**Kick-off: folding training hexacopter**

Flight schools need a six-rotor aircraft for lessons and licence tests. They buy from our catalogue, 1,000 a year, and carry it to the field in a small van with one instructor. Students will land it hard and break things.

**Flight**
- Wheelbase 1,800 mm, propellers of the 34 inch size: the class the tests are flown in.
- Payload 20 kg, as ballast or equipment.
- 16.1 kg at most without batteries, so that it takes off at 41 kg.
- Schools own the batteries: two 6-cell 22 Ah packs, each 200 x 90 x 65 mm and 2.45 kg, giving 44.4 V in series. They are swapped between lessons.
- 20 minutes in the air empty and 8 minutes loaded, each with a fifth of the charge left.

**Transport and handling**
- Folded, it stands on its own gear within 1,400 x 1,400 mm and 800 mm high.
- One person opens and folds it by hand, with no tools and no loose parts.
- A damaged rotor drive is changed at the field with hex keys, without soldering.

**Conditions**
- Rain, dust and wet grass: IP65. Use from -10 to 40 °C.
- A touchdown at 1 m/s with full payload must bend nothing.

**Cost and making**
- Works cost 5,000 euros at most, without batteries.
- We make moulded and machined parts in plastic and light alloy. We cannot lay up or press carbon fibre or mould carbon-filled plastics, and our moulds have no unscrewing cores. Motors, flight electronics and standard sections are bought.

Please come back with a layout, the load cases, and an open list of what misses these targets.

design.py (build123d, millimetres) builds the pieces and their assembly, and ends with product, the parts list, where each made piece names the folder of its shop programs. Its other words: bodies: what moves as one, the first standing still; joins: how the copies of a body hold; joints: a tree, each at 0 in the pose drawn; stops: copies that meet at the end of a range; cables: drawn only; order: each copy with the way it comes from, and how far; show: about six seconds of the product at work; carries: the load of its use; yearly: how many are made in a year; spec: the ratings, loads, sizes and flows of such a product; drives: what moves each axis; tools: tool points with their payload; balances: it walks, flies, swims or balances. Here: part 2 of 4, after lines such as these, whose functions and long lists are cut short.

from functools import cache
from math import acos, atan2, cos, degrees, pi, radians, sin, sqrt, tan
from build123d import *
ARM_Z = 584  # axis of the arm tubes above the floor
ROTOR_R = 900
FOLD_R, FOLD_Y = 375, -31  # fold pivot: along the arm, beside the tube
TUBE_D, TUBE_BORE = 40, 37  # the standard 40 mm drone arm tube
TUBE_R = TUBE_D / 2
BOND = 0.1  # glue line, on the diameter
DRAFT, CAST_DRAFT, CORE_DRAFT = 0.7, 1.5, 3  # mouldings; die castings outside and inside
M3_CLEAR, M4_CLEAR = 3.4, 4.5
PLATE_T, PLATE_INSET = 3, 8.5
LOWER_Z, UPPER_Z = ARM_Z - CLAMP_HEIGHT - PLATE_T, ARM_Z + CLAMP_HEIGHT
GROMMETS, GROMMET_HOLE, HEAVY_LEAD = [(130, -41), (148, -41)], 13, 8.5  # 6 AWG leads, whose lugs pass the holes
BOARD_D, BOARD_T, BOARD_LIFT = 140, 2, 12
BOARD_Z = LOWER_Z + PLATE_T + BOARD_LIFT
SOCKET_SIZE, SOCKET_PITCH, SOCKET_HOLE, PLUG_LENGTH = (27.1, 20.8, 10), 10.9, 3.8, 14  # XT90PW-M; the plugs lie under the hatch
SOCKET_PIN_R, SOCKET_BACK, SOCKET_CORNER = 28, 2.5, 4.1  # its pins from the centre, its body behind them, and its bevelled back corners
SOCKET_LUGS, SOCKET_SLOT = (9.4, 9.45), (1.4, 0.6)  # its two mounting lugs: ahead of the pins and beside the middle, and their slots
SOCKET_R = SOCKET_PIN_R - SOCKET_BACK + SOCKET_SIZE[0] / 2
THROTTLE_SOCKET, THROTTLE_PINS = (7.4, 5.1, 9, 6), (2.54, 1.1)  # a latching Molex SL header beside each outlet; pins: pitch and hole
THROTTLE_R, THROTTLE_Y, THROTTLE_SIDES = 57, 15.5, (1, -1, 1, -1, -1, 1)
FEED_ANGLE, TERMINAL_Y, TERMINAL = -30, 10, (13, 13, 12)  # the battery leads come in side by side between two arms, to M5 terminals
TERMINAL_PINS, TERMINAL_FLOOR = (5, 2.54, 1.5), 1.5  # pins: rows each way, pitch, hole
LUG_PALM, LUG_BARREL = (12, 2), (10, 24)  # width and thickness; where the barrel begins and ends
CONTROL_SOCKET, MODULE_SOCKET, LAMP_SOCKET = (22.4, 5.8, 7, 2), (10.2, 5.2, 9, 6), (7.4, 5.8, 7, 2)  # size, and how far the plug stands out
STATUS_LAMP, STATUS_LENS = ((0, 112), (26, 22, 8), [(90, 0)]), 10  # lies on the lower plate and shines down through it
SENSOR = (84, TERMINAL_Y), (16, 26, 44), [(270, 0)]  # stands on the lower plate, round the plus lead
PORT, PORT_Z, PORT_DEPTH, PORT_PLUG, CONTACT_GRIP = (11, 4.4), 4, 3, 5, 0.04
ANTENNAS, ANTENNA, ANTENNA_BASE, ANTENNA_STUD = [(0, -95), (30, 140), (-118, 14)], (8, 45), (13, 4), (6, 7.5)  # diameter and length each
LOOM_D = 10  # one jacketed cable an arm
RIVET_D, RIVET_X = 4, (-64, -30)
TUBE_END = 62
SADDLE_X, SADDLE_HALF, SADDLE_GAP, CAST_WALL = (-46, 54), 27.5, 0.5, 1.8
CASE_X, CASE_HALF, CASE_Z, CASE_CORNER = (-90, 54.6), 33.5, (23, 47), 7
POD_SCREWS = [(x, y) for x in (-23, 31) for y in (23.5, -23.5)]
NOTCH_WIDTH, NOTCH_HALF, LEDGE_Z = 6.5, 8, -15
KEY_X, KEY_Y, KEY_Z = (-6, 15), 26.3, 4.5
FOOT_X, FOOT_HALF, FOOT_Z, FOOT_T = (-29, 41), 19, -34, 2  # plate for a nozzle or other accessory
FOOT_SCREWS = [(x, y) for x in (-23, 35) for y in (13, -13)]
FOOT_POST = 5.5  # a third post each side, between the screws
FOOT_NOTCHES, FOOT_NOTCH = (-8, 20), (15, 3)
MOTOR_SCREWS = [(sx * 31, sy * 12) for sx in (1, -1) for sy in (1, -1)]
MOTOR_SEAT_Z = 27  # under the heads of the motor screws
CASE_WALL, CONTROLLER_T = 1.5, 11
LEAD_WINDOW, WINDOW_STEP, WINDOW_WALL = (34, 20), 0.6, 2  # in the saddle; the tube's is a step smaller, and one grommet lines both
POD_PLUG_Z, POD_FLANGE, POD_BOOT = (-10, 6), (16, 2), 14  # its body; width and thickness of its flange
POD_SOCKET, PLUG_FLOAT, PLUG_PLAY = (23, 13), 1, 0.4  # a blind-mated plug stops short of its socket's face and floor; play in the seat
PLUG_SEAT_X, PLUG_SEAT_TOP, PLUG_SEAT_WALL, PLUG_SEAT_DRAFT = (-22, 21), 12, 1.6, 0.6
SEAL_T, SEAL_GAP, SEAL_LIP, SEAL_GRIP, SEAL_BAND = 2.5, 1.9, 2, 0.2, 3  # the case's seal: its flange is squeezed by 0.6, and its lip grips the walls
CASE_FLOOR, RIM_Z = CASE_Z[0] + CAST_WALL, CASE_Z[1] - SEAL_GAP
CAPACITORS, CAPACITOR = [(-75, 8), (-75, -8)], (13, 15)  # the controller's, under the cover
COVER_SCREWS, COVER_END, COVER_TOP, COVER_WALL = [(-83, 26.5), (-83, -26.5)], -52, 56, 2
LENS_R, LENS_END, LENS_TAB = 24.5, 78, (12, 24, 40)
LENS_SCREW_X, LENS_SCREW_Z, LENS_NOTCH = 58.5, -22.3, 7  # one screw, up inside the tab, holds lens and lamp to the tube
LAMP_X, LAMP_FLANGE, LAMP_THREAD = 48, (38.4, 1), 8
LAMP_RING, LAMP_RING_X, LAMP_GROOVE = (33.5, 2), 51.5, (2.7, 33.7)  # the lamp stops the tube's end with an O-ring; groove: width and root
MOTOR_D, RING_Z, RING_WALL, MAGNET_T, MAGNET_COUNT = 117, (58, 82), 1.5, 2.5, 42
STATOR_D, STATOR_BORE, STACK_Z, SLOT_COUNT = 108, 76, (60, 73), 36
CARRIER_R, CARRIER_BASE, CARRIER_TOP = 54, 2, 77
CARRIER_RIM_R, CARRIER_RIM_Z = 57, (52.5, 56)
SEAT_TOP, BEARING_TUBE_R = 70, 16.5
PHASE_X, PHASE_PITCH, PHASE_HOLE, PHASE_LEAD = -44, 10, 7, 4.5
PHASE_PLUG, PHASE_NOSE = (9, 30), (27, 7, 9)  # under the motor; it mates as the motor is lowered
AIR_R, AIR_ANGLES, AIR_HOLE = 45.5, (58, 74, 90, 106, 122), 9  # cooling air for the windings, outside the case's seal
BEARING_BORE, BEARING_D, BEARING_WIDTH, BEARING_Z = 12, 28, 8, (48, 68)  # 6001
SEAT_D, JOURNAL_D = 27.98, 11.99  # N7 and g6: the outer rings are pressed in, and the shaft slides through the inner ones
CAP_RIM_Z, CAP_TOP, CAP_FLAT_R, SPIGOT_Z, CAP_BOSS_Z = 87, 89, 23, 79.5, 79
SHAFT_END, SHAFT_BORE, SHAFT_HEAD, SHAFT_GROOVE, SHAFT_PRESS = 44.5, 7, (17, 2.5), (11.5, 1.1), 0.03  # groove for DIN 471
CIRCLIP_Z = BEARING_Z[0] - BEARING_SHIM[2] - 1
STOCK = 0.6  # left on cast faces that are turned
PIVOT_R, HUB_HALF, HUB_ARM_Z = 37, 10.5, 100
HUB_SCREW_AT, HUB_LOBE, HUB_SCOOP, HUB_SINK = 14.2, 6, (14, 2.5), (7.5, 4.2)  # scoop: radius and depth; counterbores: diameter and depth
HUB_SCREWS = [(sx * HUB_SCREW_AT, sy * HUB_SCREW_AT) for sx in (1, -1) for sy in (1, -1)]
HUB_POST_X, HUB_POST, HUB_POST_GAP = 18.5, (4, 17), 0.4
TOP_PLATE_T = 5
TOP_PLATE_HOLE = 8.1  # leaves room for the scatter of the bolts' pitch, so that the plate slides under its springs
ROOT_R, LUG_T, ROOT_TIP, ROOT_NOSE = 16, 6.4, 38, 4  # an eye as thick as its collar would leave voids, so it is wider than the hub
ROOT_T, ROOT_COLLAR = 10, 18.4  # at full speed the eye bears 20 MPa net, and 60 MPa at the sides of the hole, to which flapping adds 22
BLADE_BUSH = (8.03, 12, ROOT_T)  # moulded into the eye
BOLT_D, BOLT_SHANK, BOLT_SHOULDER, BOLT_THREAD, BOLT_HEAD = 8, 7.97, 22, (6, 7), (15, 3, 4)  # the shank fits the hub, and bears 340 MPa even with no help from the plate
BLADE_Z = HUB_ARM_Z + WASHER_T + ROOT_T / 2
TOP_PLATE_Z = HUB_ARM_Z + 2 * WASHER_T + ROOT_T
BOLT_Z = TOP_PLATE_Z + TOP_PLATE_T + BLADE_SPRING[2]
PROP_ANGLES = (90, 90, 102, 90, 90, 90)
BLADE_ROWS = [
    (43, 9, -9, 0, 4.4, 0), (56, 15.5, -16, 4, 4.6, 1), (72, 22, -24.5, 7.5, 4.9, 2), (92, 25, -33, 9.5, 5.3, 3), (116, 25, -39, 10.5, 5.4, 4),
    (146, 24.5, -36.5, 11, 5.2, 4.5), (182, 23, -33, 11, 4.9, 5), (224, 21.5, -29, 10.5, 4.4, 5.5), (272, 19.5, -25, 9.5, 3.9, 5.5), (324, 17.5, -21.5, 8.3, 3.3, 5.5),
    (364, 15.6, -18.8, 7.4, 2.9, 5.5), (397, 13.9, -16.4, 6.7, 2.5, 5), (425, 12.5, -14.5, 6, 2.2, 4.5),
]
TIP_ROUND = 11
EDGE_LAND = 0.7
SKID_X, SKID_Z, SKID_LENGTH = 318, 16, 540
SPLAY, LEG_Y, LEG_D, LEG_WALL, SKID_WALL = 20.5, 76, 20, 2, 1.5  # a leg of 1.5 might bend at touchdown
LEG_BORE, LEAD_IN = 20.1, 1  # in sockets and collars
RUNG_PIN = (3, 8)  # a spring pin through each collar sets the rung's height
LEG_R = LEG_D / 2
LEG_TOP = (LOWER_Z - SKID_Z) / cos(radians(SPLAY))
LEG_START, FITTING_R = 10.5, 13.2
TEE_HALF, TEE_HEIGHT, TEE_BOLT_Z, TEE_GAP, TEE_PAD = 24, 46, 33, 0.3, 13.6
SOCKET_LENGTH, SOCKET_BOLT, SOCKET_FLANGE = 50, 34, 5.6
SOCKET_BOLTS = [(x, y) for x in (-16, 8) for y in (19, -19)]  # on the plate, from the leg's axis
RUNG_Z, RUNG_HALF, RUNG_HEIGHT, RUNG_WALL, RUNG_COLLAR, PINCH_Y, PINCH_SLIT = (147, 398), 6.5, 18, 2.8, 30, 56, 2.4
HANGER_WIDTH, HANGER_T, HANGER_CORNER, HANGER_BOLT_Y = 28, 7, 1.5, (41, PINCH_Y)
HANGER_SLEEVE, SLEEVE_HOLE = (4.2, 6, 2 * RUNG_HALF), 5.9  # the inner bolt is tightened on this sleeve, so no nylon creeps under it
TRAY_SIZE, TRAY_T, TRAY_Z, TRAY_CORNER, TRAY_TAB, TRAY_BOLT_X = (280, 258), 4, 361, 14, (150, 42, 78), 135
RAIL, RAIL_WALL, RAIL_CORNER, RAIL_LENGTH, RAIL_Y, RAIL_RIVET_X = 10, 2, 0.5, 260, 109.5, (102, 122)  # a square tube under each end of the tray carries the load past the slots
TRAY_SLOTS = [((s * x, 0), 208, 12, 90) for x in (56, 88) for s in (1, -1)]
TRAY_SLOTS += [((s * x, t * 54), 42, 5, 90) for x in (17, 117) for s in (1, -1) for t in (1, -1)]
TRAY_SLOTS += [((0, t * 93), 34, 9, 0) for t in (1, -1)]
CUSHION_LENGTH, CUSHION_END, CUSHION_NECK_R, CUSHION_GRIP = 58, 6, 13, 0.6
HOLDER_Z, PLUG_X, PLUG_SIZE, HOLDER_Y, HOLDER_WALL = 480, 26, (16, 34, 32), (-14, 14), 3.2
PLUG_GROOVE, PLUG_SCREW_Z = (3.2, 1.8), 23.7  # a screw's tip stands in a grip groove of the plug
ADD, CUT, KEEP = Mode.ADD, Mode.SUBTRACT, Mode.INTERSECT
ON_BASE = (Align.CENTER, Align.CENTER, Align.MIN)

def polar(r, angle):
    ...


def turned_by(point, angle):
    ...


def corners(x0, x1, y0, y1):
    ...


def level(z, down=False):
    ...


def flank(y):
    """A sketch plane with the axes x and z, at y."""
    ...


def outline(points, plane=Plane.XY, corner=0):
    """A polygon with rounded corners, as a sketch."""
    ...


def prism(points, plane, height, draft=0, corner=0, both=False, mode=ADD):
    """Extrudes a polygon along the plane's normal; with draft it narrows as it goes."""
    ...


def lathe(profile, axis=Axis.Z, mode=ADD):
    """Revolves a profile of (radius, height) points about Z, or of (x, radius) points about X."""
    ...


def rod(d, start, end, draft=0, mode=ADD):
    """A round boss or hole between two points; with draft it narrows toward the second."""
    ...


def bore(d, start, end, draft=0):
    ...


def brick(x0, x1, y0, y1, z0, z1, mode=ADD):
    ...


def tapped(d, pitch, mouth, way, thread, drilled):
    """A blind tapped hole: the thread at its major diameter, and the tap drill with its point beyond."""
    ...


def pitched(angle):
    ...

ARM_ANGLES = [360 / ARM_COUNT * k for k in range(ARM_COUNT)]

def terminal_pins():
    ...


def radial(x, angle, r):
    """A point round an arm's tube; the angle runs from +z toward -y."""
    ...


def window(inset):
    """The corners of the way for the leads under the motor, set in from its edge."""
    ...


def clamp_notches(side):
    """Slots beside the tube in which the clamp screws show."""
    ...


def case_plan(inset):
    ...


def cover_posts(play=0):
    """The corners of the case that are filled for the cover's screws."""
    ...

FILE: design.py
@cache
def pod_mount_casting():
    (x0, x1), (z0, z1), wall, rim = SADDLE_X, CASE_Z, CAST_WALL, CASE_WALL + 0.4
    grow = (z0 - SADDLE_GAP) * pitched(1)
    with BuildPart() as room:
        prism(case_plan(rim), level(z1), z0 + wall - z1, CAST_DRAFT, CASE_CORNER - rim)
        prism(corners(x0 + 1.5, x1 - 2.5, 1.5 - SADDLE_HALF, SADDLE_HALF - 1.5), level(z0 + wall), NOTCH_HALF + 1 - z0 - wall, 2, 2)
        bore(TUBE_D + 2 * wall, (x0, 0, 0), (x1, 0, 0))
        for x, y in MOTOR_SCREWS:
            bore(9.4, (x, y, 0), (x, y, z1), 1.2)
            bore(12.6, (x, y, 0), (x, y, MOTOR_SEAT_Z + 2.2), 1.2)
        for x, y in POD_SCREWS:
            prism(corners(x - 4.6, x + 4.6, y / 2, y * 1.3), level(NOTCH_HALF), z0 + wall - NOTCH_HALF, 2, mode=CUT)
        cover_posts()
    with BuildPart() as mount:
        prism(case_plan(0), level(z0), z1 - z0, 1, CASE_CORNER)
        prism(corners(x0 - grow, x1 + grow, -SADDLE_HALF - grow, SADDLE_HALF + grow), level(z0), SADDLE_GAP - z0, 1, 2)
        add(room.part, mode=CUT)
        with BuildSketch(level(RIM_Z)):  # the rim lies under the seal; motor and cover seat on their bosses
            add(outline(case_plan(-1)))
            with Locations(*MOTOR_SCREWS):
                Circle(6, mode=CUT)
            with Locations(*COVER_SCREWS):
                Circle(2.8, mode=CUT)
        extrude(amount=SEAL_GAP, mode=CUT)
        bore(TUBE_D, (x0 - 2, 0, 0), (x1 + 2, 0, 0))
        clamp_notches(1)
        prism(window(0), level(z0 + wall), 10 - z0 - wall, CORE_DRAFT, 5, mode=CUT)
        for x, y in MOTOR_SCREWS:
            bore(9, (x, y, 8), (x, y, MOTOR_SEAT_Z), 2)
    return mount.part


def make_pod_mount():  # saddle for the 40 mm tube, and case of the speed controller
    with BuildPart() as mount:
        add(pod_mount_casting())
        for x, y in MOTOR_SCREWS:
            bore(M4_CLEAR, (x, y, MOTOR_SEAT_Z), (x, y, CASE_Z[1]))
        for x, y in POD_SCREWS:
            tapped(4, 0.7, (x, y, NOTCH_HALF), (0, 0, 1), 10, 13)
        for x, y in COVER_SCREWS:
            tapped(3, 0.5, (x, y, CASE_Z[1]), (0, 0, -1), 8, 10.5)
        for x in KEY_X:
            bore(4, (x, -CASE_HALF, KEY_Z), (x, CASE_HALF, KEY_Z))
    return mount.part


@cache
def pod_cap_casting():
    (x0, x1), wall = SADDLE_X, CAST_WALL
    with BuildPart() as cap:
        prism(corners(x0, x1, -SADDLE_HALF, SADDLE_HALF), level(-SADDLE_GAP), LEDGE_Z + SADDLE_GAP, CAST_DRAFT, 2)
        for s in (1, -1):
            for a, b in ((x0 + 2.2, POD_SCREWS[0][0] - 5), (POD_SCREWS[0][0] + 5, POD_SCREWS[2][0] - 5), (POD_SCREWS[2][0] + 5, x1 - 2.2)):
                prism(corners(a, b, s * 12, s * (SADDLE_HALF - 2)), level(LEDGE_Z), 9.5, CORE_DRAFT, mode=CUT)
        lathe([(x0 + 0.6, TUBE_R - 1), (x0 + 1.4, TUBE_R + wall), (x1 - 1.4, TUBE_R + wall), (x1 - 0.6, TUBE_R - 1)], Axis.X)
        for x, y in FOOT_SCREWS:
            rod(7.8, (x, y, LEDGE_Z + 6), (x, y, FOOT_Z), CAST_DRAFT)
        for y in {y for _, y in FOOT_SCREWS}:
            prism(corners(FOOT_SCREWS[0][0], FOOT_SCREWS[2][0], y - 1.3, y + 1.3), level(LEDGE_Z), FOOT_Z + 2 - LEDGE_Z, CAST_DRAFT)
            rod(FOOT_POST, (sum(FOOT_X) / 2, y, LEDGE_Z), (sum(FOOT_X) / 2, y, FOOT_Z), CAST_DRAFT)
        bore(TUBE_D, (x0 - 2, 0, 0), (x1 + 2, 0, 0))
        brick(x0 - 2, x1 + 2, -CASE_HALF, CASE_HALF, -SADDLE_GAP, TUBE_D, CUT)
        clamp_notches(-1)
    return cap.part


def make_pod_cap():
    with BuildPart() as cap:
        add(pod_cap_casting())
        for x, y in POD_SCREWS:
            bore(M4_CLEAR, (x, y, 0), (x, y, LEDGE_Z))
        for x, y in FOOT_SCREWS:
            tapped(3, 0.5, (x, y, FOOT_Z), (0, 0, 1), 7, 9.5)
    return cap.part


def make_foot_plate():
    with BuildPart() as plate:
        with BuildSketch():
            add(outline(corners(*FOOT_X, -FOOT_HALF, FOOT_HALF), corner=4))
            with Locations(*[(x, s * FOOT_HALF) for x in FOOT_NOTCHES for s in (1, -1)]):
                RectangleRounded(FOOT_NOTCH[0], 2 * FOOT_NOTCH[1], 2, mode=CUT)
        extrude(amount=FOOT_T)
        with Locations(*FOOT_SCREWS):
            Hole(M3_CLEAR / 2)
        with Locations((sum(FOOT_X) / 2, 0)):
            Hole(16 / 2)
    return plate.part


CONTROLLER_TOP = CASE_FLOOR + CONTROLLER_T
POD_MOUTH = level(POD_PLUG_Z[1] + PLUG_FLOAT)
PHASE_MOUTH = Plane((PHASE_X, 0, CONTROLLER_TOP), (0, 1, 0), (0, 0, -1))


def make_speed_controller():  # potted block, bedded in sealant on the floor of the case, with a socket below for the loom and one above for the motor
    with BuildPart() as block:
        prism(case_plan(2.7), level(CASE_FLOOR), CONTROLLER_T, corner=CASE_CORNER - 2)
        with Locations(*MOTOR_SCREWS):
            Hole(6.2)
        cover_posts(0.4)
        for x, y in CAPACITORS:
            rod(CAPACITOR[0], (x, y, CONTROLLER_TOP), (x, y, CONTROLLER_TOP + CAPACITOR[1]))
        prism(corners(-POD_SOCKET[0] / 2, POD_SOCKET[0] / 2, -POD_SOCKET[1] / 2, POD_SOCKET[1] / 2), POD_MOUTH, CASE_FLOOR - POD_MOUTH.origin.Z, corner=2)
        for nose, mouth in ((POD_NOSE, POD_MOUTH), (PHASE_NOSE, PHASE_MOUTH)):
            prism(keyed(*nose[:2]), mouth, nose[2], mode=CUT)
            prism(keyed(*nose[:2], 2), mouth, 1.2, 45, mode=CUT)  # lead-in
    return block.part


def plug_seat_form(wall):
    """The seat's trough with its flat floor, less a wall."""
    (x0, x1), r, floor = PLUG_SEAT_X, (TUBE_BORE - BOND) / 2 - wall, POD_PLUG_Z[0] - PLUG_PLAY - PLUG_SEAT_WALL + wall
    with BuildPart() as form:
        rod(2 * r, (x1, 0, 0), (x0 + wall, 0, 0), PLUG_SEAT_DRAFT)
        prism(corners(-TUBE_R, TUBE_R, floor, PLUG_SEAT_TOP), Plane.YZ.offset(x1), x0 - x1, PLUG_SEAT_DRAFT, mode=KEEP)
    return form.part


def make_plug_seat():  # bonded under the window, where it also shuts the key screws' holes; its slot holds the plug up, its end wall takes the loom's pull
    (x0, x1), wall, low = PLUG_SEAT_X, PLUG_SEAT_WALL, POD_PLUG_Z[0]
    end, lip, notch = Plane.YZ.offset(x0 + wall), low + POD_FLANGE[1] + 0.1, LOOM_D / 2 + PLUG_PLAY
    with BuildPart() as room:
        add(plug_seat_form(wall))
        for s in (1, -1):
            prism(corners(s * (SOCKET_SIZE[2] / 2 + PLUG_PLAY), s * TUBE_R, lip, lip + wall + 0.7), end, x1 - x0, PLUG_SEAT_DRAFT, mode=CUT)
    with BuildPart() as seat:
        add(plug_seat_form(0))
        add(room.part, mode=CUT)
        prism(corners(-notch, notch, -notch, TUBE_R), end, -wall, corner=notch - 1, mode=CUT)
    return seat.part


def make_case_seal():  # shuts the case between motor and cover and at its corners
    inner, lip, arc = CARRIER_R - SEAL_BAND, CASE_WALL + 0.4 - SEAL_GRIP, (CARRIER_R + MOTOR_D / 2 + 2) / 2
    with BuildSketch(level(CONTROLLER_TOP)) as rib:  # stands on the controller, and backs the web
        Circle(arc + SEAL_BAND / 2)
        Circle(arc - SEAL_BAND / 2, mode=CUT)
        add(outline(corners(CASE_X[0], 0, 3 - CASE_HALF, CASE_HALF - 3)), mode=KEEP)
    with BuildSketch(level(CONTROLLER_TOP)) as openings:
        Circle(inner)
        add(outline(case_plan(lip + 2)), mode=KEEP)
        add(outline(corners(CASE_X[0] + lip + 2, -MOTOR_D / 2 - 6, -20, 20), corner=3))
    with BuildPart() as seal:
        prism(case_plan(lip), level(RIM_Z), -SEAL_LIP, corner=CASE_CORNER - lip)
        cover_posts(0.1)
        extrude(rib.sketch, RIM_Z - CONTROLLER_TOP)
        prism(case_plan(0.45), level(RIM_Z), SEAL_T, corner=CASE_CORNER - 0.45)
        extrude(openings.sketch, CASE_Z[1], mode=CUT)
        with Locations(*COVER_SCREWS):
            Hole(3)
    return seal.part


def make_window_grommet():  # seals the saddle to the tube, and covers the cut carbon
    with BuildPart() as grommet:
        prism(window(-SEAL_GRIP), level(CASE_FLOOR), -10, CORE_DRAFT, 5 + SEAL_GRIP)
        prism(window(WINDOW_WALL - SEAL_GRIP), level(CASE_FLOOR), -10, 1, 5 + SEAL_GRIP - WINDOW_WALL, mode=CUT)
    return grommet.part


def make_case_cover():
    z0, wall, clear = CASE_Z[1], COVER_WALL, MOTOR_D / 2 + 2
    with BuildPart() as room:
        prism(corners(CASE_X[0] + 0.5 + wall, COVER_END - wall, 0.5 + wall - CASE_HALF, CASE_HALF - 0.5 - wall), level(z0), COVER_TOP - wall - z0, 6, CASE_CORNER - 3)
        bore(2 * (clear + wall + 0.4), (0, 0, COVER_TOP), (0, 0, z0), 3)
        for x, y in COVER_SCREWS:
            bore(11, (x, y, COVER_TOP), (x, y, z0), 3)
    with BuildPart() as cover:
        prism(corners(CASE_X[0] + 0.5, COVER_END, 0.5 - CASE_HALF, CASE_HALF - 0.5), level(z0), COVER_TOP - z0, 6, CASE_CORNER - 1)
        bore(2 * (clear + 0.4), (0, 0, COVER_TOP), (0, 0, z0), 3)
        add(room.part, mode=CUT)
        for x, y in COVER_SCREWS:
            bore(6.5, (x, y, COVER_TOP), (x, y, z0 + 2.5), 2)
            bore(M3_CLEAR, (x, y, z0), (x, y, COVER_TOP))
    return cover.part


@cache
def lamp_lens_moulding():
    x0, (deep, wide, drop), seat = SADDLE_X[1] + 0.8, LENS_TAB, TUBE_R + BOND / 2
    with BuildPart() as lens:
        prism(corners(-wide / 2, wide / 2, -drop, -15), Plane.YZ.offset(x0), deep, 3, 3)
        with BuildSketch(Plane.XZ) as section:
            Polygon((x0, 0), (LENS_END, 0), (LENS_END, LENS_R - 3), (x0 + deep + 1.5, LENS_R - 2), (x0 + deep + 0.5, LENS_R - 1), (x0, LENS_R - 0.3), align=None)
            fillet(section.vertices().group_by(Axis.X)[-1].sort_by(Axis.Y)[-1], 5)
        revolve(axis=Axis.X)
        with BuildSketch(Plane.XZ) as section:
            Polygon((x0, 0), (LENS_END - 2.5, 0), (LENS_END - 2.5, seat - 1.1), (TUBE_END, seat - 0.6), (TUBE_END, seat), (x0 + 0.5, seat + 0.08), (x0, seat + 0.6), align=None)
            fillet(section.vertices().group_by(Axis.X)[-1].sort_by(Axis.Y)[-1], 2.5)
        revolve(axis=Axis.X, mode=CUT)
        prism(corners(2 - wide / 2, wide / 2 - 2, 2.3 - drop, LENS_SCREW_Z + 0.05), Plane.YZ.offset(x0), deep - 2, DRAFT, 1.5, mode=CUT)
        prism(corners(-LENS_NOTCH / 2, LENS_NOTCH / 2, -drop - 1, 4 - drop), Plane.YZ.offset(x0), LENS_SCREW_X + LENS_NOTCH / 2 - x0, DRAFT, mode=CUT)
    return lens.part


def make_lamp_lens():
    with BuildPart() as lens:
        add(lamp_lens_moulding())
        bore(M3_CLEAR, (LENS_SCREW_X, 0, 0), (LENS_SCREW_X, 0, LENS_SCREW_Z - 1))
    return lens.part


LAMP_BACK = Pos(LAMP_X, 0, 0) * Rot(0, -90, 0)
LAMP_R = TUBE_BORE / 2 - 0.1


def make_arm_lamp():  # potted LED module in the end of the tube
    socket, (flange, thick), (wide, root) = make_header(*LAMP_SOCKET), LAMP_FLANGE, LAMP_GROOVE
    face = TUBE_END + thick
    with BuildPart() as lamp:
        lathe([(LAMP_X, 0), (LAMP_X, LAMP_R - 0.8), (LAMP_X + 0.8, LAMP_R), (TUBE_END, LAMP_R), (TUBE_END, flange / 2), (face, flange / 2), (face, 0)], Axis.X)
        lathe(corners(LAMP_RING_X - wide / 2, LAMP_RING_X + wide / 2, root / 2, TUBE_R), Axis.X, CUT)
        bore(3, (LENS_SCREW_X, 0, -TUBE_R), (LENS_SCREW_X, 0, LAMP_THREAD - LAMP_R))
        for angle in (0, 120, 240):
            rod(6, radial(face, angle, 8), radial(face + 3, angle, 8), 20)
        with Locations(LAMP_BACK):
            add(socket)
    return lamp.part


PHASE_HOLES = [(PHASE_X, k * PHASE_PITCH) for k in (-1, 0, 1)]


@cache
def stator_carrier_casting():
    z0, top, seat, hub = CASE_Z[1], CARRIER_TOP, STATOR_BORE / 2, BEARING_TUBE_R
    base, rim, (low, high), inner = z0 + CARRIER_BASE, CARRIER_RIM_R, CARRIER_RIM_Z, BEARING_D / 2 - STOCK
    with BuildPart() as carrier:
        lathe([(inner, z0 - STOCK), (CARRIER_R - 0.2, z0 - STOCK), (CARRIER_R, z0), (CARRIER_R + 0.3, low - 2), (rim + STOCK, low), (rim + STOCK - 0.2, high), (rim - 1.5, high),
               (rim - 1.7, low + 1.2), (CARRIER_R - 1.5, low - 1), (CARRIER_R - 1.8, base), (seat + 1.4, base), (seat + 1.1, STACK_Z[0] + STOCK), (seat + 0.7, STACK_Z[0] + STOCK),
               (seat + 0.4, SEAT_TOP), (seat - 1.4, SEAT_TOP), (seat - 2, base), (hub + 0.4, base), (hub - 0.4, top + STOCK), (inner, top + STOCK), (inner - 1.9, (z0 + top) / 2)])
        for x, y in MOTOR_SCREWS:
            rod(9, (x, y, z0), (x, y, z0 + 16), 2)
        for angle in (0, 60, 120):
            for s in (1, -1):
                rib = [turned_by((s * r, w), angle) for r, w in corners(hub - 1.5, seat - 0.5, -1.2, 1.2)]
                prism(rib, level(z0), 17, CAST_DRAFT)
        for x, y in [polar(AIR_R, s * angle) for angle in AIR_ANGLES for s in (1, -1)]:
            bore(AIR_HOLE, (x, y, base), (x, y, z0 - STOCK), CORE_DRAFT)
    return carrier.part


def make_stator_carrier():
    z0, top, seat, race = CASE_Z[1], CARRIER_TOP, (STATOR_BORE - BOND / 2) / 2, SEAT_D / 2
    lower, upper = BEARING_Z[0] + BEARING_WIDTH, BEARING_Z[1]
    with BuildPart() as carrier:
        add(stator_carrier_casting())
        lathe([(race + 0.5, z0), (CARRIER_RIM_R, z0), (CARRIER_RIM_R, STACK_Z[0]), (seat, STACK_Z[0]), (seat, SEAT_TOP - 0.5), (seat - 1, SEAT_TOP + 0.5), (seat - 1, top), (race + 0.5, top),
               (race, top - 0.5), (race, upper), (race - 1.5, upper), (race - 1.5, lower), (race, lower), (race, z0 + 0.5)], mode=KEEP)
        for x, y in MOTOR_SCREWS:
            tapped(4, 0.7, (x, y, z0), (0, 0, 1), 11.5, 13)
        for x, y in PHASE_HOLES:
            bore(PHASE_HOLE, (x, y, z0), (x, y, z0 + CARRIER_BASE))
    return carrier.part

def make_stator():  # laminated and wound; each coil is potted, and air passes between them
    (z0, z1), yoke, tip = STACK_Z, STATOR_BORE / 2 + 3, STATOR_D / 2
    with BuildPart() as stator:
        lathe(corners(STATOR_BORE / 2, yoke + 0.5, z0, z1))
        with BuildSketch(level(z0)):
            with PolarLocations(tip - 1, SLOT_COUNT):
                Rectangle(1.6, 7.2)
        extrude(amount=z1 - z0)
        with BuildSketch(level(z0 - 3)):
            with PolarLocations((yoke + tip - 1.5) / 2, SLOT_COUNT):
                Rectangle(tip - 1.5 - yoke, 6.2)
        extrude(amount=z1 - z0 + 6)
    return stator.part


def make_magnet_ring():
    inner = MOTOR_D / 2 - RING_WALL
    with BuildPart() as ring:
        lathe(corners(inner, MOTOR_D / 2, *RING_Z))
        with BuildSketch(level(STACK_Z[0] - 0.5)):
            with PolarLocations(inner - MAGNET_T / 2 + 0.1, MAGNET_COUNT):
                Rectangle(MAGNET_T + 0.2, 6.5)
        extrude(amount=STACK_Z[1] - STACK_Z[0] + 1)
    return ring.part


SPIGOT_R = MOTOR_D / 2 - RING_WALL - BOND / 4
CAP_NOSE_R = 8.3  # bears on the wave washer
CAP_BORE = BEARING_BORE


def cap_outside(stock):
    """The rotor cap's turned faces, from the spigot over the rim to the shaft."""
    r = MOTOR_D / 2
    return [(SPIGOT_R + stock - 0.5, SPIGOT_Z), (SPIGOT_R + stock, SPIGOT_Z + 0.5), (SPIGOT_R + stock * 1.2, RING_Z[1] - stock), (r + stock, RING_Z[1] - stock),
            (r + stock * 0.7, CAP_RIM_Z - 1.5 + stock / 2), (r - 1.5 + stock / 2, CAP_RIM_Z + stock), (CAP_FLAT_R + 6, CAP_TOP - 1 + stock), (CAP_FLAT_R, CAP_TOP + stock)]


@cache
def rotor_cap_casting():
    under, nose = CAP_RIM_Z - 1.5, CARRIER_TOP - STOCK
    with BuildPart() as cap:
        lathe([*cap_outside(STOCK), (CAP_BORE / 2 - 1.3, CAP_TOP + STOCK), (CAP_BORE / 2 - STOCK, nose), (CAP_NOSE_R, nose), (CAP_NOSE_R + 0.2, CAP_BOSS_Z),
               (CAP_NOSE_R + 1.6, CAP_BOSS_Z), (CAP_NOSE_R + 2, under + 1), (CAP_FLAT_R + 6, under + 0.8), (SPIGOT_R - 2.8, under), (SPIGOT_R - 1.8, under - 1), (SPIGOT_R - 1.4, SPIGOT_Z)])
        for x, y in HUB_SCREWS:
            rod(9.4, (x, y, CAP_TOP - 1), (x, y, CAP_BOSS_Z), CORE_DRAFT)
        for k in range(8):  # ribs, which also stir the air over the windings
            prism([turned_by(p, 45 * k) for p in corners(CAP_NOSE_R + 1, SPIGOT_R - 0.5, -1.1, 1.1)], level(under + 1.2), -4.5, CORE_DRAFT)
    return cap.part


def make_rotor_cap():
    r, nose = CAP_BORE / 2, CARRIER_TOP
    with BuildPart() as cap:
        add(rotor_cap_casting())
        lathe([*cap_outside(0), (r + 0.5, CAP_TOP), (r, CAP_TOP - 0.5), (r, nose), (SPIGOT_R - 0.5, nose)], mode=KEEP)
        with Locations(*HUB_SCREWS):
            Hole(4 / 2)
    return cap.part


def make_motor_shaft():  # the bore is blind, so no water runs down it
    r, seat, (head, high), (groove, wide) = JOURNAL_D / 2, (CAP_BORE + SHAFT_PRESS) / 2, SHAFT_HEAD, SHAFT_GROOVE
    with BuildPart() as shaft:
        lathe([(SHAFT_BORE / 2, SHAFT_END), (r - 0.5, SHAFT_END), (r, SHAFT_END + 0.5), (r, CIRCLIP_Z), (groove / 2, CIRCLIP_Z), (groove / 2, CIRCLIP_Z + wide), (r, CIRCLIP_Z + wide),
               (r, CARRIER_TOP - 0.5), (seat, CARRIER_TOP), (seat, CAP_TOP), (head / 2, CAP_TOP), (head / 2, CAP_TOP + high - 0.5), (head / 2 - 0.5, CAP_TOP + high), (0, CAP_TOP + high),
               (0, CAP_TOP), (SHAFT_BORE / 2, CAP_TOP - SHAFT_BORE / 2 * pitched(20))])
    return shaft.part


# Propeller


def hub_arms(plane=Plane.XY):
    """Outline of the hub seen from above."""
    half, (scoop, deep) = HUB_SCREW_AT + HUB_LOBE, HUB_SCOOP
    with BuildSketch(plane) as sketch:
        SlotCenterToCenter(2 * PIVOT_R, 2 * HUB_HALF)
        RectangleRounded(2 * half, 2 * half, HUB_LOBE)
        fillet(sketch.vertices().filter_by(lambda v: abs(abs(v.Y) - HUB_HALF) < 0.01 and abs(v.X) < PIVOT_R - 1), 3.3)
        with GridLocations(0, 2 * (half + scoop - deep), 1, 2):
            Circle(scoop, mode=CUT)
    return sketch.sketch


def hub_posts(plane=Plane.XY):
    with BuildSketch(plane) as sketch:
        with Locations((HUB_POST_X, 0), (-HUB_POST_X, 0)):
            RectangleRounded(*HUB_POST, 1.5)
        RectangleRounded(12, HUB_POST[1] + 2, 4)
    return sketch.sketch


def make_propeller_hub():  # the outer posts stop the folded blades; each bolt's shoulder seats in a reamed counterbore
    with BuildPart() as hub:
        extrude(hub_arms(level(CAP_TOP)), HUB_ARM_Z - CAP_TOP)
        extrude(hub_posts(level(HUB_ARM_Z)), TOP_PLATE_Z - HUB_POST_GAP - HUB_ARM_Z)
        bore(SHAFT_HEAD[0] + 0.05, (0, 0, CAP_TOP), (0, 0, CAP_TOP + SHAFT_HEAD[1] + 0.5))  # pilots on the shaft's head
        with Locations(*[(x, y, HUB_ARM_Z) for x, y in HUB_SCREWS]):
            CounterBoreHole(M4_CLEAR / 2, HUB_SINK[0] / 2, HUB_SINK[1])
        with Locations((PIVOT_R, 0, HUB_ARM_Z), (-PIVOT_R, 0, HUB_ARM_Z)):
            CounterBoreHole(BOLT_THREAD[0] / 2, BOLT_D / 2, HUB_ARM_Z - BOLT_Z + BOLT_SHOULDER)
    return hub.part


def propeller_plate_blank(pilot):
    with BuildPart() as plate:
        with BuildSketch():
            SlotCenterToCenter(2 * PIVOT_R, 2 * HUB_HALF)
            Circle(HUB_HALF + 2)
            with Locations((16, 0), (-16, 0)):
                RectangleRounded(15, 9, 3, mode=CUT)
            with Locations((0, 7.5), (0, -7.5)):
                SlotOverall(10, 4, mode=CUT)
        extrude(amount=TOP_PLATE_T)
        with Locations((PIVOT_R, 0), (-PIVOT_R, 0)):
            Hole(pilot / 2)
    return plate.part


def make_propeller_plate():  # ties the two bolts together, and shares the blades' pull once they have bent through its play
    with BuildPart() as plate:
        add(propeller_plate_blank(BOLT_D - 1))
        with Locations((PIVOT_R, 0), (-PIVOT_R, 0)):
            Hole(TOP_PLATE_HOLE / 2)
    return plate.part


def mean_line(row, t):
    """A point of a blade section's camber line as (y, z), from the leading edge (0) to the trailing edge (1); the section's centroid lies level with the pivot."""
    _, lead, trail, twist, _, camber = row
    y = lead + (trail - lead) * t
    return y, y * pitched(twist) + camber / 100 * (lead - trail) * (4 * t * (1 - t) - 0.75)


@cache
def blade_form():
    """An anticlockwise blade along +x from its pivot."""
    fullness = [(0, 0), (0.02, 0.36), (0.06, 0.62), (0.15, 0.88), (0.32, 1), (0.55, 0.83), (0.8, 0.42), (1, 0)]
    tangent = degrees(acos((ROOT_R - ROOT_NOSE) / (ROOT_TIP - ROOT_NOSE)))
    with BuildPart() as lug:  # the root, running out along the blade
        with BuildSketch():
            with BuildLine():
                eye = CenterArc((0, 0), ROOT_R, tangent, 360 - 2 * tangent)
                nose = CenterArc((ROOT_TIP - ROOT_NOSE, 0), ROOT_NOSE, -tangent, 2 * tangent)
                Line(eye @ 1, nose @ 0)
                Line(nose @ 1, eye @ 0)
            make_face()
        extrude(amount=LUG_T / 2, taper=1, both=True)
        for s in (1, -1):
            rod(ROOT_COLLAR, (0, 0, s * LUG_T / 2), (0, 0, s * ROOT_T / 2), 3)
    with BuildPart() as blade:
        for row in BLADE_ROWS:
            with BuildSketch(Plane.YZ.offset(row[0] - PIVOT_R)):
                with BuildLine():
                    back, face = (Spline(*[Vector(mean_line(row, t)) + (0, s * (EDGE_LAND + f * (row[4] - EDGE_LAND)) / 2) for t, f in fullness]) for s in (1, -1))
                    Line(back @ 0, face @ 0)
                    Line(back @ 1, face @ 1)
                make_face()
        loft()
        tip, lead = BLADE_ROWS[-1][0] - PIVOT_R, BLADE_ROWS[-1][1] + 1.5
        with BuildSketch(level(-ROOT_T)):  # rounded leading corner
            with Locations((tip, lead)):
                Rectangle(2 * TIP_ROUND, 2 * TIP_ROUND)
            with Locations((tip - TIP_ROUND, lead - TIP_ROUND)):
                Circle(TIP_ROUND + 0.2, mode=CUT)
        extrude(amount=2 * ROOT_T, mode=CUT)
        add(lug.part)
        Hole(BLADE_BUSH[1] / 2)
    return blade.part


def make_blade_ccw():
    with BuildPart() as blade:
        add(blade_form())
    return blade.part


def make_blade_cw():
    with BuildPart() as blade:
        add(blade_form())
        mirror(about=Plane.XZ, mode=Mode.REPLACE)
    return blade.part


# Landing gear

UNDER_PLATE = Plane(Location((0, 0, 0), (0, SPLAY, 0)))  # the lower plate's underside, seen from a leg's top


@cache
def leg_socket_moulding():
    (x0, y), x1 = SOCKET_BOLTS[0], SOCKET_BOLTS[-1][0]
    squash = cos(radians(SPLAY))
    with BuildPart() as socket:
        prism(corners((x0 - 5.5) * squash - 1.5, (x1 + 5.5) * squash, -y - 6, y + 6), level(10), -22, DRAFT, 4)
        split(bisect_by=UNDER_PLATE.offset(-SOCKET_FLANGE), keep=Keep.TOP)
        rod(2 * FITTING_R + 0.8, (0, 0, 10), (0, 0, -SOCKET_LENGTH), DRAFT)
        for s in (1, -1):  # gussets
            loft([outline(corners(-5.6, -2.4, s * 8, s * (y + 5)), level(0)), outline(corners(-5.1, -2.9, s * 8, s * 11.5), level(-28))])
        split(bisect_by=UNDER_PLATE, keep=Keep.BOTTOM)
        bore(LEG_D - 0.3, (0, 0, -SOCKET_LENGTH), (0, 0, 10), DRAFT)
        bore(LEG_BORE + 2 * LEAD_IN, (0, 0, -SOCKET_LENGTH), (0, 0, 2 * LEAD_IN - SOCKET_LENGTH), 45)
    return socket.part


def make_leg_socket():
    with BuildPart() as socket:
        add(leg_socket_moulding())
        Hole(LEG_BORE / 2)
        bore(4.1, (-LEG_D, 0, -SOCKET_BOLT), (LEG_D, 0, -SOCKET_BOLT))
        for x, y in SOCKET_BOLTS:
            bore(M4_CLEAR, UNDER_PLATE.from_local_coords((x, y, 1)), UNDER_PLATE.from_local_coords((x, y, -SOCKET_FLANGE - 0.1)))
    return socket.part


LEG_HOLES = (TEE_BOLT_Z, LEG_TOP - SOCKET_BOLT)


def make_leg():  # the mitred top bears on the lower plate
    with BuildPart() as leg:
        lathe(corners(LEG_R - LEG_WALL, LEG_R, LEG_START, LEG_TOP + LEG_R))
        split(bisect_by=Plane((0, 0, LEG_TOP), z_dir=UNDER_PLATE.z_dir), keep=Keep.BOTTOM)
        for z in LEG_HOLES:
            bore(4.1, (-LEG_D, 0, z), (LEG_D, 0, z))
        for z in RUNG_Z:  # on the leg's neutral axis
            bore(RUNG_PIN[0] + 0.1, (0, -LEG_D, z), (0, LEG_D, z))
    return leg.part


def make_skid():
    with BuildPart() as skid:
        rod(LEG_D, (0, -SKID_LENGTH / 2, 0), (0, SKID_LENGTH / 2, 0))
        bore(LEG_D - 2 * SKID_WALL, (0, -SKID_LENGTH / 2, 0), (0, SKID_LENGTH / 2, 0))
        for y in (LEG_Y, -LEG_Y):
            bore(4.1, (-LEG_D, y, 0), (LEG_D, y, 0))
    return skid.part


def make_tee_half():
    with BuildPart() as tee:
        rod(2 * FITTING_R, (0, -TEE_HALF, 0), (0, TEE_HALF, 0))
        rod(2 * FITTING_R - 0.2, (0, 0, 0), (0, 0, TEE_HEIGHT))
        prism([(-TEE_HALF + 2, 5), (TEE_HALF - 2, 5), (TEE_HALF - 2, FITTING_R), (LEG_R + 1, TEE_HEIGHT - 16), (-LEG_R - 1, TEE_HEIGHT - 16), (2 - TEE_HALF, FITTING_R)], Plane.YZ, 3)
        prism(corners(-TEE_HALF + 0.1, TEE_HALF - 0.1, -LEG_D, TEE_HEIGHT - 0.1), Plane.YZ.offset(TEE_GAP), FITTING_R + 1, 2, mode=KEEP)
        for z in (0, TEE_BOLT_Z):
            rod(10, (LEG_R - 1, 0, z), (TEE_PAD, 0, z), 5)
        bore(LEG_D, (0, -TEE_HALF, 0), (0, TEE_HALF, 0))
        bore(LEG_D, (0, 0, LEG_R - 3), (0, 0, TEE_HEIGHT))
        for z in (0, TEE_BOLT_Z):
            bore(4.2, (0, 0, z), (TEE_PAD, 0, z))
    return tee.part


def split_collar(y, height):
    """A collar round a leg, drafted both ways from its middle."""
    for s in (1, -1):
        rod(2 * FITTING_R, (0, y, 0), (0, y, s * height / 2), DRAFT)


def collar_bore(y, height):
    """The cored hole with its lead-ins; a drill then takes out its draft."""
    for s in (1, -1):
        bore(LEG_D - 0.1, (0, y, s * height / 2), (0, y, 0), DRAFT)
        bore(LEG_BORE + 2 * LEAD_IN, (0, y, s * height / 2), (0, y, s * (height / 2 - 2 * LEAD_IN)), 45)


@cache
def rung_moulding():
    half, lean = RUNG_HEIGHT / 2, RUNG_HEIGHT / 2 * pitched(DRAFT)
    with BuildPart() as rung:
        prism(corners(-RUNG_HALF, RUNG_HALF, -LEG_Y, LEG_Y), Plane.XY, half, DRAFT, both=True)
        for y in (LEG_Y, -LEG_Y):
            split_collar(y, RUNG_COLLAR)
            collar_bore(y, RUNG_COLLAR)
        for s in (1, -1):
            window = RUNG_HALF - RUNG_WALL + lean
            for y in (-37.5, -12.5, 12.5, 37.5):
                prism(corners(-window, window, y - 11.3, y + 11.3), level(s * half), -s * half, DRAFT, 1.5, mode=CUT)
            for t in (1, -1):  # slits, drawn shut by the pinch bolts
                prism(corners(-PINCH_SLIT / 2, PINCH_SLIT / 2, t * 45, t * LEG_Y), level(s * RUNG_COLLAR / 2), -s * RUNG_COLLAR / 2, DRAFT, mode=CUT)
    return rung.part


def make_rung():
    with BuildPart() as rung:
        add(rung_moulding())
        for y in (PINCH_Y, -PINCH_Y):
            bore(4.2, (-RUNG_HALF, y, 0), (RUNG_HALF, y, 0))
        with Locations((0, LEG_Y), (0, -LEG_Y)):
            Hole(LEG_BORE / 2)
        for s in (1, -1):
            bore(RUNG_PIN[0], (0, s * LEG_Y, 0), (0, s * (LEG_Y + LEG_D), 0))
    return rung.part


def make_tray_rung():  # the same moulding, drilled for the hangers' sleeves
    with BuildPart() as rung:
        add(make_rung())
        for s in (1, -1):
            bore(SLEEVE_HOLE, (-RUNG_HALF, s * HANGER_BOLT_Y[0], 0), (RUNG_HALF, s * HANGER_BOLT_Y[0], 0))
    return rung.part


def on_side(x, z):
    """A point of the right side frame, as (x, z) of the aircraft."""
    across, up = turned_by((x, z), SPLAY)
    return SKID_X + across, SKID_Z + up


def hanger_section():
    """The outline of the hanger's extrusion, and its void, as (x, z) of the aircraft."""
    z, foot, knee = RUNG_Z[1], TRAY_Z - HANGER_T, TRAY_TAB[0] + 2
    pad = [on_side(-RUNG_HALF - x, z + up) for x, up in ((0, -14), (0, 8), (HANGER_T, 8), (HANGER_T, -7))]
    profile = [*pad, (knee, TRAY_Z), (TRAY_BOLT_X - 7, TRAY_Z), (TRAY_BOLT_X - 7, foot), (TRAY_BOLT_X + 7, foot), (knee + 5, foot - 5), (knee + 21, foot + 4)]
    return profile, [(knee + 2, foot + 3), (knee + 6, foot - 0.5), (knee + 17.5, foot + 6.5), (knee + 20, foot + 17), (knee + 17, foot + 18)]


HANGER_Y = sum(HANGER_BOLT_Y) / 2
HANGER_HOLES = [y - HANGER_Y for y in HANGER_BOLT_Y]


def hanger_bolt(x, y):
    across, up = on_side(x, RUNG_Z[1])
    return across, y, up


def make_tray_hanger():  # cut from an extrusion
    profile, void = hanger_section()
    with BuildPart() as hanger:
        prism(profile, Plane.XZ, HANGER_WIDTH / 2, corner=HANGER_CORNER, both=True)
        prism(void, Plane.XZ, HANGER_WIDTH / 2, corner=HANGER_CORNER, both=True, mode=CUT)
        for y in HANGER_HOLES:
            bore(4.2, hanger_bolt(0, y), hanger_bolt(-RUNG_HALF - HANGER_T - 1, y))
            bore(M4_CLEAR, (TRAY_BOLT_X, y, TRAY_Z + 1), (TRAY_BOLT_X, y, TRAY_Z - HANGER_T - 1))
    return hanger.part


TRAY_BOLTS = [(s * TRAY_BOLT_X, t * y) for s in (1, -1) for t in (-1, 1) for y in HANGER_BOLT_Y]
RAIL_HOLES = [s * x for s in (1, -1) for x in RAIL_RIVET_X]
RAIL_RIVETS = [(x, y) for y in (-RAIL_Y, RAIL_Y) for x in RAIL_HOLES]


@cache
def tray_blank():
    x, y, (tab, near, far) = TRAY_SIZE[0] / 2, TRAY_SIZE[1] / 2, TRAY_TAB
    quarter = [(x, near - 10), (tab, near), (tab, far - 10), (x, far), (x, y - TRAY_CORNER), (x - TRAY_CORNER, y)]
    right = [(a, -b) for a, b in quarter[::-1]] + quarter
    with BuildPart() as tray:
        with BuildSketch():
            add(outline(right + [(-a, -b) for a, b in right], corner=4))
            for centre, length, width, direction in TRAY_SLOTS:
                with Locations(centre):
                    SlotOverall(length, width, direction, mode=CUT)
        extrude(amount=TRAY_T)
        with Locations(*TRAY_BOLTS):
            Hole(M4_CLEAR / 2)
        with GridLocations(0, 25, 1, 5):
            Hole(M3_CLEAR / 2)
    return tray.part


def make_tray():  # takes two 22 Ah packs, strapped through the slots
    with BuildPart() as tray:
        add(tray_blank())
        with Locations(*[(x, y, TRAY_T) for x, y in RAIL_RIVETS]):
            CounterSinkHole((RIVET_D + 0.1) / 2, (RIVET_D + 3.1) / 2, counter_sink_angle=90)
    return tray.part


def make_tray_rail():
    with BuildPart() as rail:
        with BuildSketch(Plane.YZ):
            RectangleRounded(RAIL, RAIL, RAIL_CORNER)
            Rectangle(RAIL - 2 * RAIL_WALL, RAIL - 2 * RAIL_WALL, mode=CUT)
        extrude(amount=RAIL_LENGTH / 2, both=True)
        for x in RAIL_HOLES:
            bore(RIVET_D + 0.1, (x, 0, 0), (x, 0, RAIL))
    return rail.part


def make_skid_cushion():
    r, inner, tip, start = SKID_Z, LEG_R - CUSHION_GRIP / 2, CUSHION_END, CUSHION_END - CUSHION_LENGTH
    grooves = [(r - deep, z + along) for z in (-20, -8) for deep, along in ((0, -1.3), (1.2, -0.6), (1.2, 0.6), (0, 1.3))]
    with BuildPart() as cushion:
        lathe([(0, 0), (inner, 0), (inner, start + 1), (inner + 1, start), (CUSHION_NECK_R, start), (r, -26), *grooves, (r, tip - 6), (r - 1.2, tip - 2.5), (r - 4.5, tip), (0, tip)])
    return cushion.part


HOLDER_EAR = -LEG_R - 9.5
HOLDER_HALF = PLUG_SIZE[1] / 2 + HOLDER_WALL + 0.3


def plug_pocket(mode=CUT):
    wide, high, _ = PLUG_SIZE
    prism(corners(PLUG_X - wide / 2 - 0.4, PLUG_X + wide / 2 + 0.4, -high / 2 - 0.4, high / 2 + 0.4), flank(HOLDER_Y[1]), HOLDER_Y[1] - HOLDER_Y[0], DRAFT, 2.4, mode=mode)


@cache
def plug_holder_moulding():
    wide = PLUG_SIZE[0]
    with BuildPart() as holder:
        prism(corners(PLUG_X - wide / 2 - HOLDER_WALL - 0.4, PLUG_X + wide / 2 + HOLDER_WALL + 0.4, *HOLDER_Y), Plane.XY, HOLDER_HALF, DRAFT, 1.5, both=True)
        prism(corners(LEG_R, PLUG_X, -2.2, 2.2), Plane.XY, RUNG_COLLAR / 2 - 1, DRAFT, both=True)
        prism(corners(HOLDER_EAR - 6, 0, -RUNG_HALF + 1, RUNG_HALF - 1), Plane.XY, 7, DRAFT, both=True)
        split_collar(0, RUNG_COLLAR)
        collar_bore(0, RUNG_COLLAR)
        for s in (1, -1):
            prism(corners(HOLDER_EAR - 8, 0, -PINCH_SLIT / 2, PINCH_SLIT / 2), level(s * RUNG_COLLAR / 2), -s * RUNG_COLLAR / 2, DRAFT, mode=CUT)
        rod(9, (PLUG_X, 0, HOLDER_HALF - 1), (PLUG_X, 0, PLUG_SCREW_Z), 3)
        plug_pocket()
    return holder.part


def make_plug_holder():
    with BuildPart() as holder:
        add(plug_holder_moulding())
        bore(4.2, (HOLDER_EAR, -RUNG_HALF, 0), (HOLDER_EAR, RUNG_HALF, 0))
        bore(3, (PLUG_X, 0, 0), (PLUG_X, 0, PLUG_SCREW_Z))
        Hole(LEG_BORE / 2)
    return holder.part


# Bought electrical parts


def make_battery_plug():
    (wide, high, deep), (groove, sunk), front = PLUG_SIZE, PLUG_GROOVE, HOLDER_Y[0]
    with BuildPart() as plug:
        prism(corners(-wide / 2, wide / 2, -high / 2, high / 2), flank(front), -deep, corner=2.2)
        prism(corners(-wide / 2 - 1, wide / 2 + 1, -high / 2 - 1, high / 2 + 1), flank(front), 2, corner=3)
        prism([(-6, -15), (6, -15), (6, 12), (3, 15), (-3, 15), (-6, 12)], flank(front - 2), -11, mode=CUT)  # keyed mouth
        for z in (-9, 9):
            rod(8, (0, front + 9, z), (0, front, z))
        for s in (1, -1):
            brick(-wide / 2, wide / 2, -groove / 2, groove / 2, *sorted((s * (high / 2 - sunk), s * high / 2)), CUT)
    return plug.part


def keyed(wide, high, grip=0):
    """Section of a plug, with two corners cut off so that it fits one way only."""
    x, y, key = (wide + grip) / 2, (high + grip) / 2, high / 4
    return [(-x, -y), (x - key, -y), (x, key - y), (x, y - key), (x - key, y), (-x, y)]


POWER_NOSE = (SOCKET_SIZE[1] - 3, SOCKET_SIZE[2] - 2, 9.5)
POD_NOSE = (*POWER_NOSE[:2], 10.5)
POWER_MOUTH = Plane.YZ.offset(SOCKET_SIZE[0] / 2).shift_origin((SOCKET_SIZE[0] / 2, 0, SOCKET_SIZE[2] / 2))


def make_power_socket():
    (long, wide, high), pins = SOCKET_SIZE, SOCKET_PIN_R - SOCKET_R
    half = [(-long / 2, wide / 2 - SOCKET_CORNER), (SOCKET_CORNER - long / 2, wide / 2), (long / 2, wide / 2)]
    with BuildPart() as socket:
        prism(half + [(x, -y) for x, y in half[::-1]], Plane.XY, high)
        prism(keyed(*POWER_NOSE[:2]), POWER_MOUTH, -POWER_NOSE[2] - 0.5, mode=CUT)
        for s in (1, -1):
            rod(SOCKET_HOLE - 0.3, (pins, s * SOCKET_PITCH / 2, -BOARD_T - 1), (pins, s * SOCKET_PITCH / 2, high / 2 + 1))
        with Locations(*[(pins + SOCKET_LUGS[0], s * SOCKET_LUGS[1], -BOARD_T - 1) for s in (1, -1)]):
            Box(SOCKET_SLOT[0] - 0.5, SOCKET_SLOT[1] - 0.2, BOARD_T + 1, align=ON_BASE)
    return socket.part


def make_throttle_socket():
    pitch, hole = THROTTLE_PINS
    with BuildPart() as socket:
        add(make_header(*THROTTLE_SOCKET))
        for x in (-pitch / 2, pitch / 2):
            rod(hole - 0.3, (x, 0, 0), (x, 0, -BOARD_T - 1))
    return socket.part


def make_power_plug():
    long, wide, high = SOCKET_SIZE
    with BuildPart() as plug:
        brick(long / 2, long / 2 + PLUG_LENGTH, -wide / 2, wide / 2, 0.2, high)
        prism(keyed(*POWER_NOSE[:2], CONTACT_GRIP), POWER_MOUTH, -POWER_NOSE[2])
    return plug.part


BOOT_X = PLUG_SEAT_X[0] + PLUG_SEAT_WALL + PLUG_PLAY


def make_pod_plug():  # its boot is moulded onto the loom's jacket
    (_, long, wide), (low, high), (flange, thick) = SOCKET_SIZE, POD_PLUG_Z, POD_FLANGE
    with BuildPart() as plug:
        prism(corners(-long / 2, long / 2, -wide / 2, wide / 2), level(low), high - low, corner=1.5)
        prism(corners(-long / 2, long / 2, -flange / 2, flange / 2), level(low), thick, corner=1.5)
        rod(POD_BOOT, (BOOT_X, 0, 0), (1 - long / 2, 0, 0), 12)
        prism(keyed(*POD_NOSE[:2], CONTACT_GRIP), level(high), POD_NOSE[2])
    return plug.part


def make_phase_plug():  # the winding's three tails are soldered into its sleeves on the bench
    (wide, long), base, shoulder = PHASE_PLUG, CASE_Z[1], PHASE_MOUTH.offset(-PLUG_FLOAT)
    with BuildPart() as plug:
        prism(corners(-long / 2, long / 2, -wide / 2, wide / 2), shoulder, shoulder.origin.Z - base, corner=3)
        prism(keyed(*PHASE_NOSE[:2], CONTACT_GRIP), shoulder, PHASE_NOSE[2])
        for x, y in PHASE_HOLES:
            rod(PHASE_HOLE - BOND, (x, y, base), (x, y, base + 5))
    return plug.part


def make_battery_terminal():
    with BuildPart() as terminal:
        Box(*TERMINAL, align=ON_BASE)
        bore(5, (0, 0, TERMINAL[2]), (0, 0, TERMINAL_FLOOR))
        for x, y in terminal_pins():
            rod(TERMINAL_PINS[2] - 0.25, (x, y, 0), (x, y, -BOARD_T - 1))
    return terminal.part


def make_battery_lug():
    (wide, thick), (start, end) = LUG_PALM, LUG_BARREL
    with BuildPart() as lug:
        prism(corners(-wide / 2, start + 2, -wide / 2, wide / 2), Plane.XY, thick, corner=4)
        rod(HEAVY_LEAD - 0.2, (start, 0, HEAVY_LEAD / 2), (end, 0, HEAVY_LEAD / 2))
        Hole(5.3 / 2)
    return lug.part


def make_header(long, wide, high, _):  # upright socket on the board
    with BuildPart() as header:
        Box(long, wide, high, align=ON_BASE)
        prism(keyed(long - 1.6, wide - 1.6), level(2), high, mode=CUT)
    return header.part


def make_header_plug(long, wide, high, proud):
    with BuildPart() as plug:
        prism(keyed(long - 1.6, wide - 1.6, CONTACT_GRIP), level(2), high + proud - 2)
    return plug.part


def ports(size, sockets):
    """Where the sockets of an avionics unit lie in its walls, with x pointing out."""
    return [Rot(0, 0, side) * Pos(size[side % 180 // 90] / 2, offset, PORT_Z) for side, offset in sockets]


def make_module(size, sockets):  # a cased avionics unit
    with BuildPart() as unit:
        prism(corners(-size[0] / 2, size[0] / 2, -size[1] / 2, size[1] / 2), Plane.XY, size[2], corner=3)
        chamfer(unit.faces().sort_by(Axis.Z)[-1].edges(), 1)
        for port in ports(size, sockets):
            prism(keyed(*PORT), Plane(port * Plane.YZ.location), -PORT_DEPTH, mode=CUT)
    return unit.part


def make_status_lamp():
    with BuildPart() as lamp:
        add(make_module(*STATUS_LAMP[1:]))
        rod(STATUS_LENS - BOND, (0, 0, 0), (0, 0, -PLATE_T))
    return lamp.part


FEED_Z = BOARD_Z + BOARD_T + TERMINAL[2] + HEAVY_LEAD / 2  # where the battery leads run to their lugs


def make_current_sensor():
    z, thick = FEED_Z - LOWER_Z - PLATE_T, SENSOR[1][0]
    with BuildPart() as sensor:
        add(make_module(*SENSOR[1:]))
        bore(GROMMET_HOLE, (-thick, 0, z), (thick, 0, z))
    return sensor.part


def make_signal_plug():
    with BuildPart() as plug:
        prism(keyed(*PORT, CONTACT_GRIP), Plane.YZ.offset(-PORT_DEPTH), PORT_DEPTH + PORT_PLUG)
    return plug.part


def make_grommet():
    inner, neck, lip, panel = HEAVY_LEAD / 2, GROMMET_HOLE / 2, 1.2, PLATE_T
    with BuildPart() as grommet:
        lathe([(inner, -1.5), (neck + lip, -1.5), (neck + lip, 0), (neck, 0), (neck, panel), (neck + lip / 2, panel), (neck - 0.5, panel + 2), (inner, panel + 2)])
    return grommet.part


# Standard parts

CAP_HEADS = {3: (5.5, 3, 2.5), 4: (7, 4, 3), 5: (8.5, 5, 4)}  # ISO 4762: head diameter, height, key
BUTTON_HEADS = {3: (5.7, 1.65, 2), 4: (7.6, 2.2, 2.5)}  # ISO 7380
LOCKNUTS = {3: (5.5, 2.4, 4), 4: (7, 3.2, 5), 5: (8, 4.7, 6.2)}  # ISO 10511: across flats, hexagon, overall
THIN_NUTS = {6: (10, 3)}  # ISO 4035: across flats, height


def hexagon(across, z, height, mode=ADD):
    prism([polar(across / sqrt(3), 60 * k) for k in range(6)], level(z), height, mode=mode)


def make_screw(d, length, button=False):
    head, high, key = (BUTTON_HEADS if button else CAP_HEADS)[d]
    crown = [(head / 2, 0.15 * high), (0.42 * head, 0.55 * high), (0.3 * head, 0.87 * high), (0.22 * head, high)] if button else [(head / 2, 0.9 * high), (0.45 * head, high)]
    with BuildPart() as screw:
        lathe([(0, -length), (0.38 * d, -length), (d / 2, 0.12 * d - length), (d / 2, 0), (head / 2, 0), *crown, (0, high)])
        hexagon(key, high, -0.55 * high, CUT)
    return screw.part


def make_shoulder_screw(shank, shoulder, thread, head):
    """thread: diameter and length; head: diameter, height and key."""
    (d, length), (across, high, key) = thread, head
    tip = -shoulder - length
    with BuildPart() as screw:
        lathe([(0, tip), (0.38 * d, tip), (d / 2, tip + 0.12 * d), (d / 2, -shoulder), (shank / 2 - 0.15, -shoulder), (shank / 2, 0.4 - shoulder), (shank / 2, 0), (across / 2, 0),
               (across / 2, high - 0.8), (across / 2 - 1, high), (0, high)])
        hexagon(key, high, -2.5, CUT)
    return screw.part


def make_set_screw(d, length):
    with BuildPart() as screw:
        lathe([(0, -length), (0.35 * d, -length), (d / 2, 0.15 * d - length), (d / 2, 0), (0, 0)])
        hexagon(d / 2, 0, -d / 2, CUT)
    return screw.part


def make_locknut(d):
    across, high, overall = LOCKNUTS[d]
    with BuildPart() as nut:
        hexagon(across, 0, high)
        rod(0.94 * across, (0, 0, high), (0, 0, overall), 15)
        Hole(d / 2)
    return nut.part


def make_thin_nut(d):
    across, high = THIN_NUTS[d]
    with BuildPart() as nut:
        hexagon(across, 0, high)
        Hole(d / 2)
    return nut.part


def make_ring(inside, outside, height):
    """A washer, a bush or one ring of a bearing."""
    with BuildPart() as ring:
        lathe(corners(inside / 2, outside / 2, 0, height))
    return ring.part


def make_o_ring(bore_d, cord):
    with BuildPart() as ring:
        Torus((bore_d + cord) / 2, cord / 2)
    return ring.part


def make_circlip():
    with BuildPart() as clip:
        lathe(corners(SHAFT_GROOVE[0] / 2, 7.6, 0, 1))
        brick(6, 9, -3.5, 3.5, 0, 1)
        brick(0, 10, -0.6, 0.6, 0, 1, CUT)
        with Locations((7.5, 2.1), (7.5, -2.1)):
            Hole(0.85)
    return clip.part


def spacer_threads(length):
    """A short spacer is tapped through, a long one from each end."""
    return [(0, length)] if length < 20 else [(0, 10), (length, length - 10)]


def make_spacer(length):
    with BuildPart() as spacer:
        hexagon(5.5, 0, length)
        for start, end in spacer_threads(length):
            bore(3, (0, 0, start), (0, 0, end))
    return spacer.part

def make_blind_rivet(grip, sunk=False):
    """As set: the head on z = 0, the bulb beyond the grip."""
    r = RIVET_D / 2
    head = [(r, -1.5), (r + 1.5, 0)] if sunk else [(r, 0), (3.8, 0), (3.6, 0.5), (2, 1.3)]
    with BuildPart() as rivet:
        lathe([(0, -grip - 3.5), (r, -grip - 3.5), (r + 0.7, -grip - 1.5), (r + 0.7, -grip), (r, -grip), *head, (0, head[-1][1])])
    return rivet.part


# Where the copies stand


def facing(point, way):
    """Puts a screw or nut at a point, with its z along the way given."""
    return Plane(point, z_dir=way).location


UP, DOWN, OUT, IN = (0, 0, 1), (0, 0, -1), (1, 0, 0), (-1, 0, 0)
FLIP = Rot(180, 0, 0)
ARMS = [Rot(0, 0, a) * Pos(0, 0, ARM_Z) for a in ARM_ANGLES]
HINGES = [arm * Pos(FOLD_R, 0, 0) for arm in ARMS]
PODS = [arm * Pos(ROTOR_R, 0, 0) for arm in ARMS]
PROPS = [pod * Rot(0, 0, a) for pod, a in zip(PODS, PROP_ANGLES)]
BLADES = [prop * Rot(0, 0, half) * Pos(PIVOT_R, 0, BLADE_Z) for prop in PROPS for half in (0, 180)]
SOCKETS = [Rot(0, 0, a) * Pos(SOCKET_R, 0, BOARD_Z + BOARD_T) for a in ARM_ANGLES]
THROTTLES = [Rot(0, 0, a) * Pos(THROTTLE_R, s * THROTTLE_Y, BOARD_Z + BOARD_T) for a, s in zip(ARM_ANGLES, THROTTLE_SIDES)]
AERIALS = [Pos(x, y, LOWER_Z) for x, y in ANTENNAS]
SIDES = [Rot(0, 0, a) * Pos(SKID_X, 0, SKID_Z) * Rot(0, -SPLAY, 0) for a in (0, 180)]
LEGS = [side * Pos(0, y, 0) for side in SIDES for y in (-LEG_Y, LEG_Y)]
PINCHES = [side * Pos(0, y, RUNG_Z[0]) for side in SIDES for y in (-PINCH_Y, PINCH_Y)]
HANGER_BOLTS = [side * Pos(0, s * y, RUNG_Z[1]) for side in SIDES for s in (-1, 1) for y in HANGER_BOLT_Y]
HOLDER = LEGS[0] * Pos(0, 0, HOLDER_Z)
